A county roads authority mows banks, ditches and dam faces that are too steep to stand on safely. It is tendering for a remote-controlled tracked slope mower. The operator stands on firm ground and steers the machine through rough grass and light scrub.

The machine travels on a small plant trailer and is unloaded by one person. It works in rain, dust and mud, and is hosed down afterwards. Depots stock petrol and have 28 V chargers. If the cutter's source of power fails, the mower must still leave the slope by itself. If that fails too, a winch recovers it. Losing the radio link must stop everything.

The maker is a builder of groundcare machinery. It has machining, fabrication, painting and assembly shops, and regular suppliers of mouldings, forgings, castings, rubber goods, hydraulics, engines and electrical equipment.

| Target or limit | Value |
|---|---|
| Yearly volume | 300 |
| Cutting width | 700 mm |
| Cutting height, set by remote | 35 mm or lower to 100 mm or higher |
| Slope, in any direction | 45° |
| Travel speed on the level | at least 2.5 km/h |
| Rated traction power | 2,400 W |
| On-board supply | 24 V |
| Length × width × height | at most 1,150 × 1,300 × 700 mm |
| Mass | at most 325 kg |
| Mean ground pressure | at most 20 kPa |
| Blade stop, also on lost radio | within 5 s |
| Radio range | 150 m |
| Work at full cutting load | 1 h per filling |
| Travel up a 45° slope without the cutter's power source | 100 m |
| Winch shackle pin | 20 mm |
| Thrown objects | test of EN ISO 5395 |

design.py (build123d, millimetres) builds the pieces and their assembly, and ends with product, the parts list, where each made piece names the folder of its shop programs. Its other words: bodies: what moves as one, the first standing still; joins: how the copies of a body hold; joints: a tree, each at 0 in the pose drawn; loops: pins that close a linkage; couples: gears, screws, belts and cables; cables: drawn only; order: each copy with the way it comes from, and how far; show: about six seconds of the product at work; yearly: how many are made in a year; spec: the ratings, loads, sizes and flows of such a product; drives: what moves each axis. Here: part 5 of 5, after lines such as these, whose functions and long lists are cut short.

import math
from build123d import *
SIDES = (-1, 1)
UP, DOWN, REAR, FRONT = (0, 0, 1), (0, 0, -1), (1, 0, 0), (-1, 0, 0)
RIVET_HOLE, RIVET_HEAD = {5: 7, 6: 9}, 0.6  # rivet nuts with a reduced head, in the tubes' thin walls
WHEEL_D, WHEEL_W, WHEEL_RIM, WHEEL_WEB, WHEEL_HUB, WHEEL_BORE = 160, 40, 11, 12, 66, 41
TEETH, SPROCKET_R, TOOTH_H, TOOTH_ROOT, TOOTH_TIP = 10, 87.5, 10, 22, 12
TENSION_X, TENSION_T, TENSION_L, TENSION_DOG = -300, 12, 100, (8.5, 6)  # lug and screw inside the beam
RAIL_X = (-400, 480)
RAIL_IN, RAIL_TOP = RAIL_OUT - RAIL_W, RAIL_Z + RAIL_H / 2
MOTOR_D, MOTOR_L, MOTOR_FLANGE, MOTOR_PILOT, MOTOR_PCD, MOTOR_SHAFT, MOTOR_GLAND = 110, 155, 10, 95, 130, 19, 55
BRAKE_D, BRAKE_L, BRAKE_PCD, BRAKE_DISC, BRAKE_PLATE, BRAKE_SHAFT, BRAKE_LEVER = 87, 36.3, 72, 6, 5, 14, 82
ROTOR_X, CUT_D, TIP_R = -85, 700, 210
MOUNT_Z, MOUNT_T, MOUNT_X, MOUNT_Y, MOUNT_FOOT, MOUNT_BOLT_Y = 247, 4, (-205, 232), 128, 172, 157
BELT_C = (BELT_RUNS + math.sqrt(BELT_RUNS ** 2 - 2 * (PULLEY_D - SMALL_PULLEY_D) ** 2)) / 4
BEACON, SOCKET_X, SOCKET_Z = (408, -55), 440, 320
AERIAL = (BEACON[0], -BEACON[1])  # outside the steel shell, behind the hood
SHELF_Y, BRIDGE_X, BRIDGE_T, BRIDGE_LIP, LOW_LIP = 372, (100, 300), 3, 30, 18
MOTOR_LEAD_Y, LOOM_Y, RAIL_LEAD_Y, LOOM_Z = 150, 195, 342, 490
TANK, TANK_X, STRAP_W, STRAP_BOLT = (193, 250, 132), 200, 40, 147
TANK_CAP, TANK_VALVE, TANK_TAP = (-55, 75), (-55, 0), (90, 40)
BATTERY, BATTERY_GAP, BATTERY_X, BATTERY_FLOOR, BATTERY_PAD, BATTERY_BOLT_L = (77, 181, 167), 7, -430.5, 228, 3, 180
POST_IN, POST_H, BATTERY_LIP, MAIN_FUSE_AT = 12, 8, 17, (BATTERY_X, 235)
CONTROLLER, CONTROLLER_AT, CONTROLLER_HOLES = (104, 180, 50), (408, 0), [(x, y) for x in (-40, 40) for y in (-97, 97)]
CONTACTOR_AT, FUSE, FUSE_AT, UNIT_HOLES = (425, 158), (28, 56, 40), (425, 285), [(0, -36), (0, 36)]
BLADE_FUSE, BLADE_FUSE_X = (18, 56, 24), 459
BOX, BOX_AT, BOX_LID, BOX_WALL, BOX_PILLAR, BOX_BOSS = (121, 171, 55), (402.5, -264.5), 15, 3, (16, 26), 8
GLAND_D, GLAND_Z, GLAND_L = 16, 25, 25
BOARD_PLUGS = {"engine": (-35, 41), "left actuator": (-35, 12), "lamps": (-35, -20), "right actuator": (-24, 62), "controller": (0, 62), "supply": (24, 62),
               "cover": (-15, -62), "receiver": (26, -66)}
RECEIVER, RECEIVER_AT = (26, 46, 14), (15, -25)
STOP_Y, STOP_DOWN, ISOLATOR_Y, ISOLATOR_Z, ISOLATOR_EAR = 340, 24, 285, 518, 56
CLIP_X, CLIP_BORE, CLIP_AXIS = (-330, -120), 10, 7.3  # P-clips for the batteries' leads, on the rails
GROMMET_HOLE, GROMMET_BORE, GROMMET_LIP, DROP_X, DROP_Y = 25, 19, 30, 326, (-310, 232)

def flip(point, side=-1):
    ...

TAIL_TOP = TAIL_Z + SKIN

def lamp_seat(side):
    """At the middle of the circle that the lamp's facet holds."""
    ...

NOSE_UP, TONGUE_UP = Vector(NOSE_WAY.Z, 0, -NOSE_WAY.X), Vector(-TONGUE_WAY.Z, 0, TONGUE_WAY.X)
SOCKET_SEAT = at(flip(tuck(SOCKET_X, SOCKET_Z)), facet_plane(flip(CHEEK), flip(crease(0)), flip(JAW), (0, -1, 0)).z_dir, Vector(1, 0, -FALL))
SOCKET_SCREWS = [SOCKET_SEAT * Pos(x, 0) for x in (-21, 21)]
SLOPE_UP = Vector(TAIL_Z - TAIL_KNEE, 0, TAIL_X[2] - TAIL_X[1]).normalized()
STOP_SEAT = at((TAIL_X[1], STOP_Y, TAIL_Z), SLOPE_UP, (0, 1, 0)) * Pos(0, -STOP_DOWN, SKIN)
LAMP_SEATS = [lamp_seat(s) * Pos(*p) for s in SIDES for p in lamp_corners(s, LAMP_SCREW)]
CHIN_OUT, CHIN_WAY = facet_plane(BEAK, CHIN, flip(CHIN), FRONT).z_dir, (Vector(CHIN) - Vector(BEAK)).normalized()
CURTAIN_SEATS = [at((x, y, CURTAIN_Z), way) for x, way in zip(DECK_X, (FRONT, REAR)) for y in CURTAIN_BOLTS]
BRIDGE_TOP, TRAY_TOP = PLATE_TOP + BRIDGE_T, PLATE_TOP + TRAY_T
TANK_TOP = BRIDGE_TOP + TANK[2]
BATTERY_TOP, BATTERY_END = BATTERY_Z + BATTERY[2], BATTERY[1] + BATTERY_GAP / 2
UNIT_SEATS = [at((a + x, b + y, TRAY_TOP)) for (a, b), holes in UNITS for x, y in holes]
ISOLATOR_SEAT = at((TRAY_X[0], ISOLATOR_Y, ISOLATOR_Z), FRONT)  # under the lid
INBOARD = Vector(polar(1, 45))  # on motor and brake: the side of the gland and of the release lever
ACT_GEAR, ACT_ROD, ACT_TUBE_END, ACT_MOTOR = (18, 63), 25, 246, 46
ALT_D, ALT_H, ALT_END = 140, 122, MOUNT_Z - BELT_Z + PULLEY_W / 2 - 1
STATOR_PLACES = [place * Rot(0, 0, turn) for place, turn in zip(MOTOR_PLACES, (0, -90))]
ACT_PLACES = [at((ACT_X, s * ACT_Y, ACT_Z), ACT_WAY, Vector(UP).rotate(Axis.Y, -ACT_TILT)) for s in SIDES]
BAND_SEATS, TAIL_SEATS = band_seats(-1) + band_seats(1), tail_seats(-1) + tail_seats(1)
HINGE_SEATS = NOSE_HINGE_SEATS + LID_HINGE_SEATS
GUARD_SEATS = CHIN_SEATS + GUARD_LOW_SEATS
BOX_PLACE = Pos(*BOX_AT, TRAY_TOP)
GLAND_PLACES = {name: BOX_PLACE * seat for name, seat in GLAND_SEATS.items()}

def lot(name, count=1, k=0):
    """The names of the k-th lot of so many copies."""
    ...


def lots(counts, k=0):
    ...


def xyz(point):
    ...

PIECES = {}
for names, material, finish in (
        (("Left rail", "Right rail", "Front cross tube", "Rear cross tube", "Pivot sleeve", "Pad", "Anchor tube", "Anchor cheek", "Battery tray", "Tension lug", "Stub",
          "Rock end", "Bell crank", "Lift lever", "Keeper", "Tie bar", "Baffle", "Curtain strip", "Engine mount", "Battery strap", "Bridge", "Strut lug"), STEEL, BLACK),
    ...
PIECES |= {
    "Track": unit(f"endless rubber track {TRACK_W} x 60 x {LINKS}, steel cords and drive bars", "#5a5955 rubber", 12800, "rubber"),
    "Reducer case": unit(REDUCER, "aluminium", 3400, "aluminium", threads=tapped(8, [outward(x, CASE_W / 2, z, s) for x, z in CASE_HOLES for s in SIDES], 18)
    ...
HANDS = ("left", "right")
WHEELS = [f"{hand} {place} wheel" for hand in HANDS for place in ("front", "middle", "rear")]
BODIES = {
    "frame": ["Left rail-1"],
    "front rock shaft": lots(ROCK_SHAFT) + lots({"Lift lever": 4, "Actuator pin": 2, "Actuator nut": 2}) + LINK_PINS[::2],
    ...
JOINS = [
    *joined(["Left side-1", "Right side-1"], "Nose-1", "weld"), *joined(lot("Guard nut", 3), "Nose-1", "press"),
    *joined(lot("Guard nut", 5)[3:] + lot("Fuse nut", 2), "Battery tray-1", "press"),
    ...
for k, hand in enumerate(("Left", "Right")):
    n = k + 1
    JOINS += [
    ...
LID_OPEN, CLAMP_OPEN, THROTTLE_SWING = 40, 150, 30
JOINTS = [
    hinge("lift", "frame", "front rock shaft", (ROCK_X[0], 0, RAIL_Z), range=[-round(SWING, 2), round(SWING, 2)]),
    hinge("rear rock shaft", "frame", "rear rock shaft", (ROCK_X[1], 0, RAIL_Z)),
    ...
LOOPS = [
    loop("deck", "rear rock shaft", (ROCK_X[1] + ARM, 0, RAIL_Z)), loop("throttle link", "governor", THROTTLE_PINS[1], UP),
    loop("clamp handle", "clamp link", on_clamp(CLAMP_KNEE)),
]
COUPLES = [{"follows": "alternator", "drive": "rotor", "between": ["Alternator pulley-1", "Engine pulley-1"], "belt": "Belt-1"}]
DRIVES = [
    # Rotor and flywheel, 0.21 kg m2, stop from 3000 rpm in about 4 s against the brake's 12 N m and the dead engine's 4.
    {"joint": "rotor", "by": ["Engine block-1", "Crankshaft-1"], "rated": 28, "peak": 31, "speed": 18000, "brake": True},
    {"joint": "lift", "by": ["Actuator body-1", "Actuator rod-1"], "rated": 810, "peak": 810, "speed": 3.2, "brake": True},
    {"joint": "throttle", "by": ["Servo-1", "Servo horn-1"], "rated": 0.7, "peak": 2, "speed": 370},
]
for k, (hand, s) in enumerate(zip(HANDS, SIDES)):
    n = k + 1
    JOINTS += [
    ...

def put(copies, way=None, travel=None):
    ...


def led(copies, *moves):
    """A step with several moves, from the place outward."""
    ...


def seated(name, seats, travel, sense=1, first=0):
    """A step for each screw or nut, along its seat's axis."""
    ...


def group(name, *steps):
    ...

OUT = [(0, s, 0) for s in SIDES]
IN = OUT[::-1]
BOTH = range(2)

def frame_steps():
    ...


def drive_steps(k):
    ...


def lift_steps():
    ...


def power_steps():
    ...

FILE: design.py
def supply_steps():
    glands = list(GLAND_PLACES.values())
    return [
        group("bridge", put("Bridge-1"), put(lot("Strut lug", 2), UP, 40), put(lot("Strap nut", 2), DOWN, 10), put(lot("Bridge grommet", 6), FRONT, 15)),
        put("@bridge", UP, 100), put(lot("Bridge screw", 4), UP, 40),
        put("Tank-1", UP, 100), put("Tank strap-1", UP, 160), put(lot("Strap screw", 2), UP, 160),
        group("control box", put("Control box-1"), *seated("Gland", glands, 20), *seated("Gland nut", glands, 12, -1),
              put("Relay board-1", UP, 50), put(lot("Board screw", 6), UP, 50)),
        group("box lid", put("Box lid-1"), put("Receiver-1", DOWN, 20)),
        group("electrics", put("Electrics tray-1"), put(lot("Unit nut", len(UNIT_SEATS)), DOWN, 15), put(lot("Grommet", 2), UP, 15),
              put("Isolator-1", FRONT, 60), put("Panel nut-2", REAR, 50), put("@control box", UP, 100),
              put(["Controller-1", "Contactor-1", "Alternator fuse-1", "Feed fuse-1", "Charge fuse-1"], UP, 100), put(lot("Unit screw", len(UNIT_SEATS)), UP, 100),
              put("@box lid", UP, 60), put(lot("Box screw", 4), UP, 60)),
        put("@electrics", UP, 140), put(lot("Tray screw", 4), UP, 100),
        put(lot("Battery pad", 2), UP, 80), put("Fuse holder-1", UP, 80), put(lot("Fuse screw", 2), UP, 80)]


def shell_steps():
    shell = group("shell", put("Nose-1"), put(["Left side-1", "Right side-1"], (0.8, 0, -0.6), 100),
                  *seated("Band nut", BAND_SEATS, 10, -1), *seated("Tail nut", TAIL_SEATS, 10, -1), *seated("Socket nut", SOCKET_SCREWS, 10, -1),
                  put(lot("Hinge nut", 4), -NOSE_UP, 10), put(lot("Guard nut", 3), -CHIN_OUT, 10), put("Left band-1", (0, -0.707, 0.707), 40),
                  put("Right band-1", (0, 0.707, 0.707), 40), *seated("Band screw", BAND_SEATS, 15))
    return [shell, put("@shell", UP, 400), *[put(lot("Skirt screw", 3, k), OUT[k], 40) for k in BOTH],
            put("Socket-1", SOCKET_SEAT.z_axis.direction, 40), *seated("Socket screw", SOCKET_SCREWS, 20)]


def battery_steps():
    """They go in through the open nose of the finished machine, as they do in service."""
    guard = group("front guard", put("Front guard-1"), *seated("Lamp nut", LAMP_SEATS, 10, -1),
                  *[put([f"{hand} lamp-1", f"{hand} lens-1"], lamp_seat(s).z_axis.direction, 25) for hand, s in zip(("Left", "Right"), SIDES)],
                  *seated("Lamp screw", LAMP_SEATS, 15))
    way_in = ((0, 0, 12), (-160, 0, 0))
    return [led(lot("Battery", 2), *way_in), group("hold-down", put("Battery strap-1"), put("Battery bolt-1", UP, BATTERY_BOLT_L + 5)), led("@hold-down", *way_in),
            guard, put("@front guard", FRONT, 160), *seated("Guard screw", GUARD_SEATS, 20)]


def track_steps(k):
    hand, wheels = HANDS[k], range(3 * k, 3 * k + 3)
    build = [put(lot("Beam", 1, k)), put(lot("Tension lug", 1, k), DOWN, 70), put(lot("Stub", 2, k), IN[k], 20), put(lot("Tower", 1, k), IN[k], 20),
             put(lot("Bearing nut", 2, k), IN[k], 20)]
    steps = [group(f"{hand} yoke", put(lot("Yoke bar", 1, k)), *[put(lot("Yoke arm", 2, k)[side], OUT[side], 20) for side in BOTH])]
    for w in wheels:
        rings, front = [[f"Outer ring-{2 * w + n}", f"Inner ring-{2 * w + n}"] for n in (1, 2)], w == wheels[0]
        steps += [group(WHEELS[w], put(lot("Wheel", 1, w)), put(rings[0], OUT[0], 20), put(lot("Middle spacer", 1, w), OUT[1], 35),
                        put(rings[1], OUT[1], 20), *[put(f"@{hand} yoke", REAR, 110)] * front, put(lot("Axle", 1, w), OUT[1], 80),
                        *[put(lot("Side spacer", 2, w)[side], OUT[side], 30) for side in BOTH])]
        build += [put("@" + WHEELS[w], DOWN, 120)] + [put(lot(name, 2, w)[side], OUT[side], 35) for side in BOTH for name in ("Axle washer", "Axle bolt")]
        if front:
            build += [put(lot("Tension nut", 1, k), DOWN, 60), put(lot("Tension screw", 1, k), REAR, TENSION_L + 5)]
    return steps + [
        group(f"{hand} track frame", *build), put(f"@{hand} track frame", OUT[k], 130), put(lot("Tower bolt", 4, k), OUT[k], 160),
        put(lots({"Flange bearing": 1, "Flange bearing ring": 1}, k), OUT[k], 130), put(lot("Bearing bolt", 2, k), OUT[k], 140), put(lot("Key", 2, k)[1], UP, 150),
        put(lot("Sprocket", 1, k), OUT[k], 100), put(lot("Sprocket washer", 1, k), OUT[k], 40),
        put(lot("Sprocket lock washer", 1, k), OUT[k], 40), put(lot("Sprocket bolt", 1, k), OUT[k], 60),
        put(lot("Track", 1, k)) | {"in_place": "wound"}]  # endless: it is levered over the wheels with the front axle slid back


def closing_steps():
    lid = group("lid", put("Lid-1"), put("Hood-1", UP, 20), put("Lid end-1", REAR, 30), put(lot("Strut lug", 2, 1), DOWN, 30),
                put(lot("Lid stud", 3), UP, 15), put(lot("Hinge nut", 4, 1), -TONGUE_UP, 10),
                put("Red plate-1", FRONT, 120), put(lot("Lid nut", 3), DOWN, 70),
                *[put(lots({"Strut tube": 1, "Strut rod": 1}, k), DOWN, 50) for k in BOTH], *[put(pin, way, 30) for pin, way in zip(lot("Strut pin", 2, 1), IN)])
    cover = group("rear cover", put("Rear cover-1"), put(lot("Clamp nut", 4), DOWN, 10), put("Lid buffer-1", UP, 10),
                  put(["Stop button-1", "Stop head-1"], SLOPE_UP, 60), put("Panel nut-1", -SLOPE_UP, 60),
                  put(["Beacon-1", "Aerial-1"], UP, 20), put(["Beacon nut-1", "Aerial nut-1"], DOWN, 20))
    return [
        cover, put("@rear cover", REAR, 170), *seated("Tail screw", TAIL_SEATS, 20), put(lot("Low tail screw", 2), REAR, 20), lid, put("@lid", UP, 180),
        # The struts' feet are pinned with the lid open
        *[led(pin, Vector(way) * 50, (0, 0, 55), (-60, 0, 0), (0, 0, -45), (-485, 0, 0), (0, 0, -195), (-150, 0, 0)) for pin, way in zip(lot("Strut pin", 2), IN)],
        put(lots({"Nose leaf": 1, "Lid leaf": 1}), UP, 80), put(lots({"Nose leaf": 1, "Lid leaf": 1}, 1), UP, 80), *seated("Hinge screw", HINGE_SEATS, 20),
        put(["Clamp base-1", "Clamp arm-1", "Clamp pad-1", "Clamp link-1", "Clamp handle-1", "Clamp grip-1"], UP, 100), put(lot("Clamp screw", 4), UP, 100)]


def rotor_steps():
    rotor = group("rotor", put("Blade bar-1"), put("Rotor hub-1", UP, 20), put(lot("Hub lock washer", 2), DOWN, 20), put(lot("Hub bolt", 2), DOWN, 40),
                  put(lot("Swing tip", 2), DOWN, 20), put(lot("Tip bush", 2), DOWN, 40),
                  put(lot("Tip bolt", 2), DOWN, 60), put(lot("Tip washer", 2), UP, 40), put(lot("Tip nut", 2), UP, 40))
    return [put(lot("Curtain", 2), DOWN, 170), put(lot("Curtain strip", 2), DOWN, 170), *seated("Curtain screw", CURTAIN_SEATS, 30),
            *seated("Curtain nut", CURTAIN_SEATS, 15, -1), put("Belt cover-1", DOWN, 180), put(lot("Cover bolt", 6), DOWN, 180),
            rotor, put("@rotor", DOWN, 210), put("Blade washer-1", DOWN, 90), put("Blade bolt-1", DOWN, 170)]


def driving(*turns):
    return {joint: round(angle * ratio) for hand, angle in zip(HANDS, turns)
            for joint, ratio in ((f"{hand} track", 1), (f"{hand} middle wheel", 2 * SPROCKET_R / WHEEL_D))}


def cable(d, colour, *corners):
    """Straight runs between corners, (x, y, z) on the frame or (x, y, z, body), with bends of a little over three diameters."""
    points, bodies = [Vector(*tuple(c)[:3]) for c in corners], [(*c, "frame")[3] for c in corners]
    ways = [(b - a).normalized() for a, b in zip(points, points[1:])]
    through = [(bodies[0], points[0], ways[0])]
    for body, point, before, after in zip(bodies[1:], points[1:], ways, ways[1:]):
        lead = 3.2 * d * math.tan(math.radians(before.get_angle(after)) / 2) + 0.5
        through += [(body, point - before * lead, before), (body, point + after * lead, after)]
    return {"d": d, "finish": f"{colour} rubber", "through": [[body, xyz(point), xyz(way)] for body, point, way in through + [(bodies[-1], points[-1], ways[-1])]]}


def on_board(name, height=GLAND_Z):
    """The mouth of a socket of the relay board."""
    return (BOX_PLACE * Pos(*BOARD_PLUGS[name], height)).position


def through_gland(name, out):
    """From inside the box to so far outside it."""
    return [(GLAND_PLACES[name] * Pos(0, 0, z)).position for z in (-12, out)]


def from_box(name, out):
    """From a plug of the relay board out through its gland."""
    return on_board(name), *through_gland(name, out)


def on_engine(x, y, z):
    return (ROTOR_X + x, y, MOUNT_Z + z, "deck")


def on_motor(k, r, z):
    return (STATOR_PLACES[k] * Pos(INBOARD * r + (0, 0, z))).position


def along_rail(side, above=0):
    """From the nose through the rail's clips and up through the bridge's ear."""
    return [(x, side * RAIL_LEAD_Y, z + above) for x, z in ((RAIL_X[0] + 8, CLIP_Z), (-70 - above, CLIP_Z), (-10 - above, LOOM_Z), (240 - 6 * above, LOOM_Z))]


POST_X, POST_Y, POST_Z = BATTERY_X - BATTERY[0] / 2 + POST_IN, (BATTERY_GAP / 2 + POST_IN, BATTERY_END - POST_IN), BATTERY_TOP + POST_H - 1
CONTROLLER_X, CONTROLLER_Y = CONTROLLER_AT[0] - CONTROLLER[0] / 2, CONTROLLER[1] / 2
STOP_END, ISOLATOR_END, SOCKET_END = ((seat * Pos(0, 0, -deep)).position for seat, deep in ((STOP_SEAT, 46), (ISOLATOR_SEAT, 42), (SOCKET_SEAT, 20)))
LAMP_ENDS = [(lamp_seat(s) * Pos(0, 0, -16)).position for s in SIDES]
PAST_BATTERY = [(-422, 296, 274), (-452, 250, 285), (-462, 200, 300), (-472, 192, 352), (-480, 176, 372)]
CLIP_Z, MAIN_FUSE_TOP = RAIL_TOP + RIVET_HEAD + CLIP_AXIS, BATTERY_FLOOR + BRIDGE_T + FUSE[2]
RECEIVER_END = (BOX_PLACE * Pos(RECEIVER_AT[0], RECEIVER_AT[1] - RECEIVER[1] / 2, BOX[2] - BOX_WALL - RECEIVER[2] / 2)).position
ACT_LEADS = [[(*(place * Pos(52, 0, z)).position, f"{hand} actuator") for z in (-55, ACT_GEAR[0])] for hand, place in zip(HANDS, ACT_PLACES)]

# Electrics
# 24 V traction rail: two 12 V 20 Ah batteries in series -> 150 A fuse -> isolator -> contactor -> controller; 118 A rated, 236 A for seconds; 25 mm2, link included.
#   The 28 V 80 A alternator (16 mm2, 100 A fuse) and the charging socket (10 A, 15 A fuse) lie on the batteries' side of the isolator: turned off, it cuts
#   board, ignition and drives, and leaves the alternator on its batteries. The alternator's 2.2 kW carry a steady 30 degree climb; the batteries add the rest.
#   The starter (80 A) lies on the contactor's input. Engine and alternator return by 25 mm2 earth cables to the controller's minus stud, since the deck hangs on bushes.
# 24 V auxiliary rail: the contactor's input -> 20 A fuse -> relay board (15 A, with a suppressor diode), so the isolator wakes the board.
# 5 V rail: the board's regulator (60 V in, 3 A) for receiver and servo. The receiver's aerial stands outside the steel shell.
# Track motors (59 A, peak 118 A): controller channels 1 and 2. One sheathed cable each holds 3 x 10 mm2, the Hall wires and the brake's pair (0.8 A).
# Lift actuators (4 A each, end switches and potentiometer inside): relays K2, K3 and K4, K5; the board stops the one that leads, and both if one stalls.
# Starter solenoid: K6. K7, pulled in, lifts the flywheel brake (1 A) and takes the earth off the ignition. Throttle servo: the board's 5 V and pulse.
# Lamps (0.25 A each) and beacon: a transistor behind a 2 A fuse. Fan: on the controller.
# Stop: K1 feeds lift, starter and flywheel brake and holds itself in through the button's first contact; the second lies in the feed of all other coils and of
#   the controller's enable. The button, lost radio or a halted processor drops K1: the contactor opens, all three brakes close and the ignition is earthed.
#   Releasing the button starts nothing: only the transmitter's reset switch, with the sticks centred, pulls K1 in; the board precharges, then closes the contactor.
# Plugs on the relay board: supply Mega-Fit 6, controller Mega-Fit 4, engine Mini-Fit 8, lamps Mini-Fit 2, cover Micro-Fit 6, receiver XH 3; only the two
#   actuators' leads fit each other's socket (Mini-Fit 6), and they have the same pin-out.
# The loom is tied on both sides of each grommet, and has a sealed plug at each unit. Leads of several cores, their lugs and plugs are drawn as one round cable
CABLES = [
    cable(10, "black", *[(POST_X, s * POST_Y[0], POST_Z) for s in SIDES]),  # battery link
    cable(10, "black", (POST_X, -POST_Y[1], POST_Z), (-448, -225, POST_Z), (-420, -235, 315), *along_rail(-1),
          (320, -RAIL_LEAD_Y, 507), (320, -30, 507), (CONTROLLER_X, -30, 497)),  # minus
    cable(10, "red", (POST_X, POST_Y[1], POST_Z), (-448, 222, POST_Z), (BATTERY_X, 222, MAIN_FUSE_TOP)),  # plus to main fuse
    cable(10, "red", (BATTERY_X, 250, MAIN_FUSE_TOP), (-425, 255, 318), *along_rail(1), (338, RAIL_LEAD_Y, ISOLATOR_Z), (338, ISOLATOR_Y + 10, ISOLATOR_Z)),  # to isolator
    cable(10, "red", ISOLATOR_END + (0, -5, 3), (425, 240, 515), (CONTACTOR_AT[0], CONTACTOR_AT[1] + 28, 486)),  # isolator to contactor
    cable(10, "red", (CONTACTOR_AT[0], CONTACTOR_AT[1] - 28, 484), (CONTACTOR_AT[0], CONTROLLER_Y, 484)),  # contactor to controller
    cable(10, "red", (CONTACTOR_AT[0] - 23, 172, 488), (DROP_X + 4, DROP_Y[1], 495), (DROP_X + 4, DROP_Y[1], 398), on_engine(205, 98, 140), on_engine(134, 98, 140)),  # starter
    cable(8, "red", ISOLATOR_END + (0, 5, -3), (FUSE_AT[0] - FUSE[0] / 2, 300, 488)),  # isolator's input to alternator fuse
    cable(8, "red", (FUSE_AT[0] - FUSE[0] / 2, 268, 486), (DROP_X - 5, DROP_Y[1], 520), (DROP_X - 5, DROP_Y[1], 420), (285, 120, 420),
          on_engine(BELT_C + 110, 30, 95), on_engine(BELT_C + 66, 20, 95)),  # alternator
    cable(10, "black", (CONTROLLER_X, 30, 497), (320, 30, 507), (320, LOOM_Y - 4, 507), (230, LOOM_Y - 4, LOOM_Z), (60, LOOM_Y - 4, LOOM_Z), (60, LOOM_Y - 4, 415),
          on_engine(155, 30, 163), on_engine(118, 30, 163)),  # the engine's earth
    cable(10, "black", on_engine(BELT_C - 30, -40, ALT_H), on_engine(BELT_C - 30, -40, 161), on_engine(115, -40, 161)),  # the alternator's earth
    cable(4, "red", (CONTACTOR_AT[0] - 2, 172, 499), (BLADE_FUSE_X, 176, 499), (BLADE_FUSE_X, 176, TRAY_TOP + BLADE_FUSE[2])),  # contactor's input to feed fuse
    cable(4, "red", (BLADE_FUSE_X, 140, TRAY_TOP + BLADE_FUSE[2]), (BLADE_FUSE_X, 140, 506), (438, 142, TRAY_TOP + 38)),  # feed fuse into the supply loom
    cable(7, "black", *from_box("supply", 46), (438, -100, 520), (438, 142, 520), (438, 142, TRAY_TOP + 38)),  # feed, contactor's coil, precharge
    cable(6, "black", *from_box("controller", -CONTROLLER_Y - BOX_AT[1] - BOX[1] / 2)),  # minus, enable and both channels' pulses
    cable(4, "black", SOCKET_END, (446, -345, 326), (446, DROP_Y[0], 326), (446, DROP_Y[0], 425), (DROP_X + 3, DROP_Y[0], 425), (DROP_X + 3, DROP_Y[0], 466),
          (DROP_X + 3, -60, 466), (CONTROLLER_X, -60, 466)),  # charging, minus
    cable(4, "red", SOCKET_END, (451, -345, 318), (451, DROP_Y[0], 318), (451, DROP_Y[0], 420), (DROP_X - 3, DROP_Y[0], 420), (DROP_X - 3, DROP_Y[0], 466),
          (DROP_X - 3, 120, 466), (385, 222, 466), (BLADE_FUSE_X, 228, 466), (BLADE_FUSE_X, FUSE_AT[1] - 28, 466)),  # charging, plus
    cable(4, "red", (BLADE_FUSE_X - BLADE_FUSE[0] / 2, 300, 474), (FUSE_AT[0] + FUSE[0] / 2, 300, 474)),  # charge fuse to the batteries' side
    cable(4, "grey", RECEIVER_END + (8, 10, -RECEIVER[2] / 2), on_board("receiver", 17)),
    cable(5, "black", RECEIVER_END, *through_gland("aerial", 44), (417.5, -394, 520), (*AERIAL, 519), (*AERIAL, TAIL_TOP - 12)),
    cable(6, "yellow", *from_box("cover", 46), (387.5, -396, 531), (385, 250, 535), (375, 320, 540), (375, STOP_Y, 490), STOP_END),  # both stop contacts and the beacon
    cable(3, "black", STOP_END + (0, -8, 0), (402, 318, 505), (396, 290, 530), (394, -20, 526), (*BEACON, 524), (*BEACON, TAIL_TOP - 12)),
    cable(7, "black", *from_box("engine", 45), (230, 4 - LOOM_Y, LOOM_Z), (72, 4 - LOOM_Y, LOOM_Z), (52, -170, LOOM_Z + 11), (55, -75, LOOM_Z + 35),
          on_engine(125, -70, 200), on_engine(125, -25, 200)),  # engine's lead: laid over the left motor's cable and tied to it, so that its loop hangs inboard of the tail pipe
    cable(3, "black", on_engine(135, 25, 182), on_engine(135, 140, 182), on_engine(60, 180, 118), on_engine(-5, 180, 118), on_engine(-5, 168, 118)),  # engine's plug to servo
    cable(6, "black", *from_box("left actuator", 45), (200, -LOOM_Y - 5, LOOM_Z), (62, -LOOM_Y - 5, LOOM_Z), *ACT_LEADS[0]),
    cable(6, "black", *from_box("right actuator", 42), (338, -100, 473), (338, 170, 473), (290, LOOM_Y + 5, 484), (200, LOOM_Y + 5, LOOM_Z), (62, LOOM_Y + 5, LOOM_Z), *ACT_LEADS[1]),
    cable(4, "black", *from_box("lamps", 45), *along_rail(-1, 7.2)[:1:-1], *along_rail(-1, 10)[1::-1], (-408, -338, 296), (-412, -328, 280), LAMP_ENDS[0]),
    cable(4, "black", LAMP_ENDS[0], *[flip(p) for p in PAST_BATTERY], *PAST_BATTERY[::-1], LAMP_ENDS[1]),
    cable(9, "black", (TANK_X - TANK[0] / 2 - 32, TANK_TAP[0], BRIDGE_TOP + TANK_TAP[1]), (50, TANK_TAP[0], BRIDGE_TOP + TANK_TAP[1]), (10, 135, 530), (-60, 160, 525),
          on_engine(-75, 135, 203), on_engine(-120, 92, 130), on_engine(-174, 92, 130)),  # fuel hose, NBR, with a clip at each end
    cable(7, "black", (TANK_X + TANK_VALVE[0] - 26, TANK_VALVE[1], TANK_TOP + 12), (70, TANK_VALVE[1], TANK_TOP + 12), (20, 150, 580),
          on_engine(-170, 150, 260), on_engine(-170, 150, 210)),  # vent hose to the air cleaner
]
for k, s in enumerate(SIDES):
    CABLES += [
        cable(17, "black", *[on_motor(k, MOTOR_D / 2 + out, MOTOR_GLAND) for out in (3, 33)], (-22, s * 175, LOOM_Z),
              *[(x, s * MOTOR_LEAD_Y, LOOM_Z) for x in (78, 283)], (CONTROLLER_X, s * 77, LOOM_Z)),  # motor
        cable(4, "grey", on_motor(k, BRAKE_D / 2, MOTOR_L + 18), *[on_motor(k, MOTOR_D / 2 + 2.5, z) for z in (MOTOR_L + 18, MOTOR_GLAND + 12)]),  # brake
    ]

product = {
    "name": "Remote-controlled tracked slope mower",
    "yearly": 300,
    "pieces": PIECES,
    "bodies": BODIES,
    "joins": JOINS,
    "joints": JOINTS,
    "loops": LOOPS,
    "couples": COUPLES,
    "drives": DRIVES,
    "cables": CABLES,
    "order": frame_steps() + drive_steps(0) + drive_steps(1) + lift_steps() + power_steps() + supply_steps() + shell_steps()
             + track_steps(0) + track_steps(1) + closing_steps() + battery_steps() + rotor_steps(),
    "show": [
        {"move": {"throttle": THROTTLE_SWING, "lift": 20, "rotor": 360}, "seconds": 1},
        {"light": True, "seconds": 0.3},
        {"move": {"lift": -20, "rotor": 1440}, "seconds": 1.5},
        {"move": {**driving(720, 720), "rotor": 3600}, "seconds": 2, "steady": True},
        {"move": {**driving(1080, 360), "lift": 0, "rotor": 5040}, "seconds": 1.4},
    ],
    "spec": {"size": [1072, 1150, 640], "grams": 305000, "volts": 24, "watts": 2400},
}
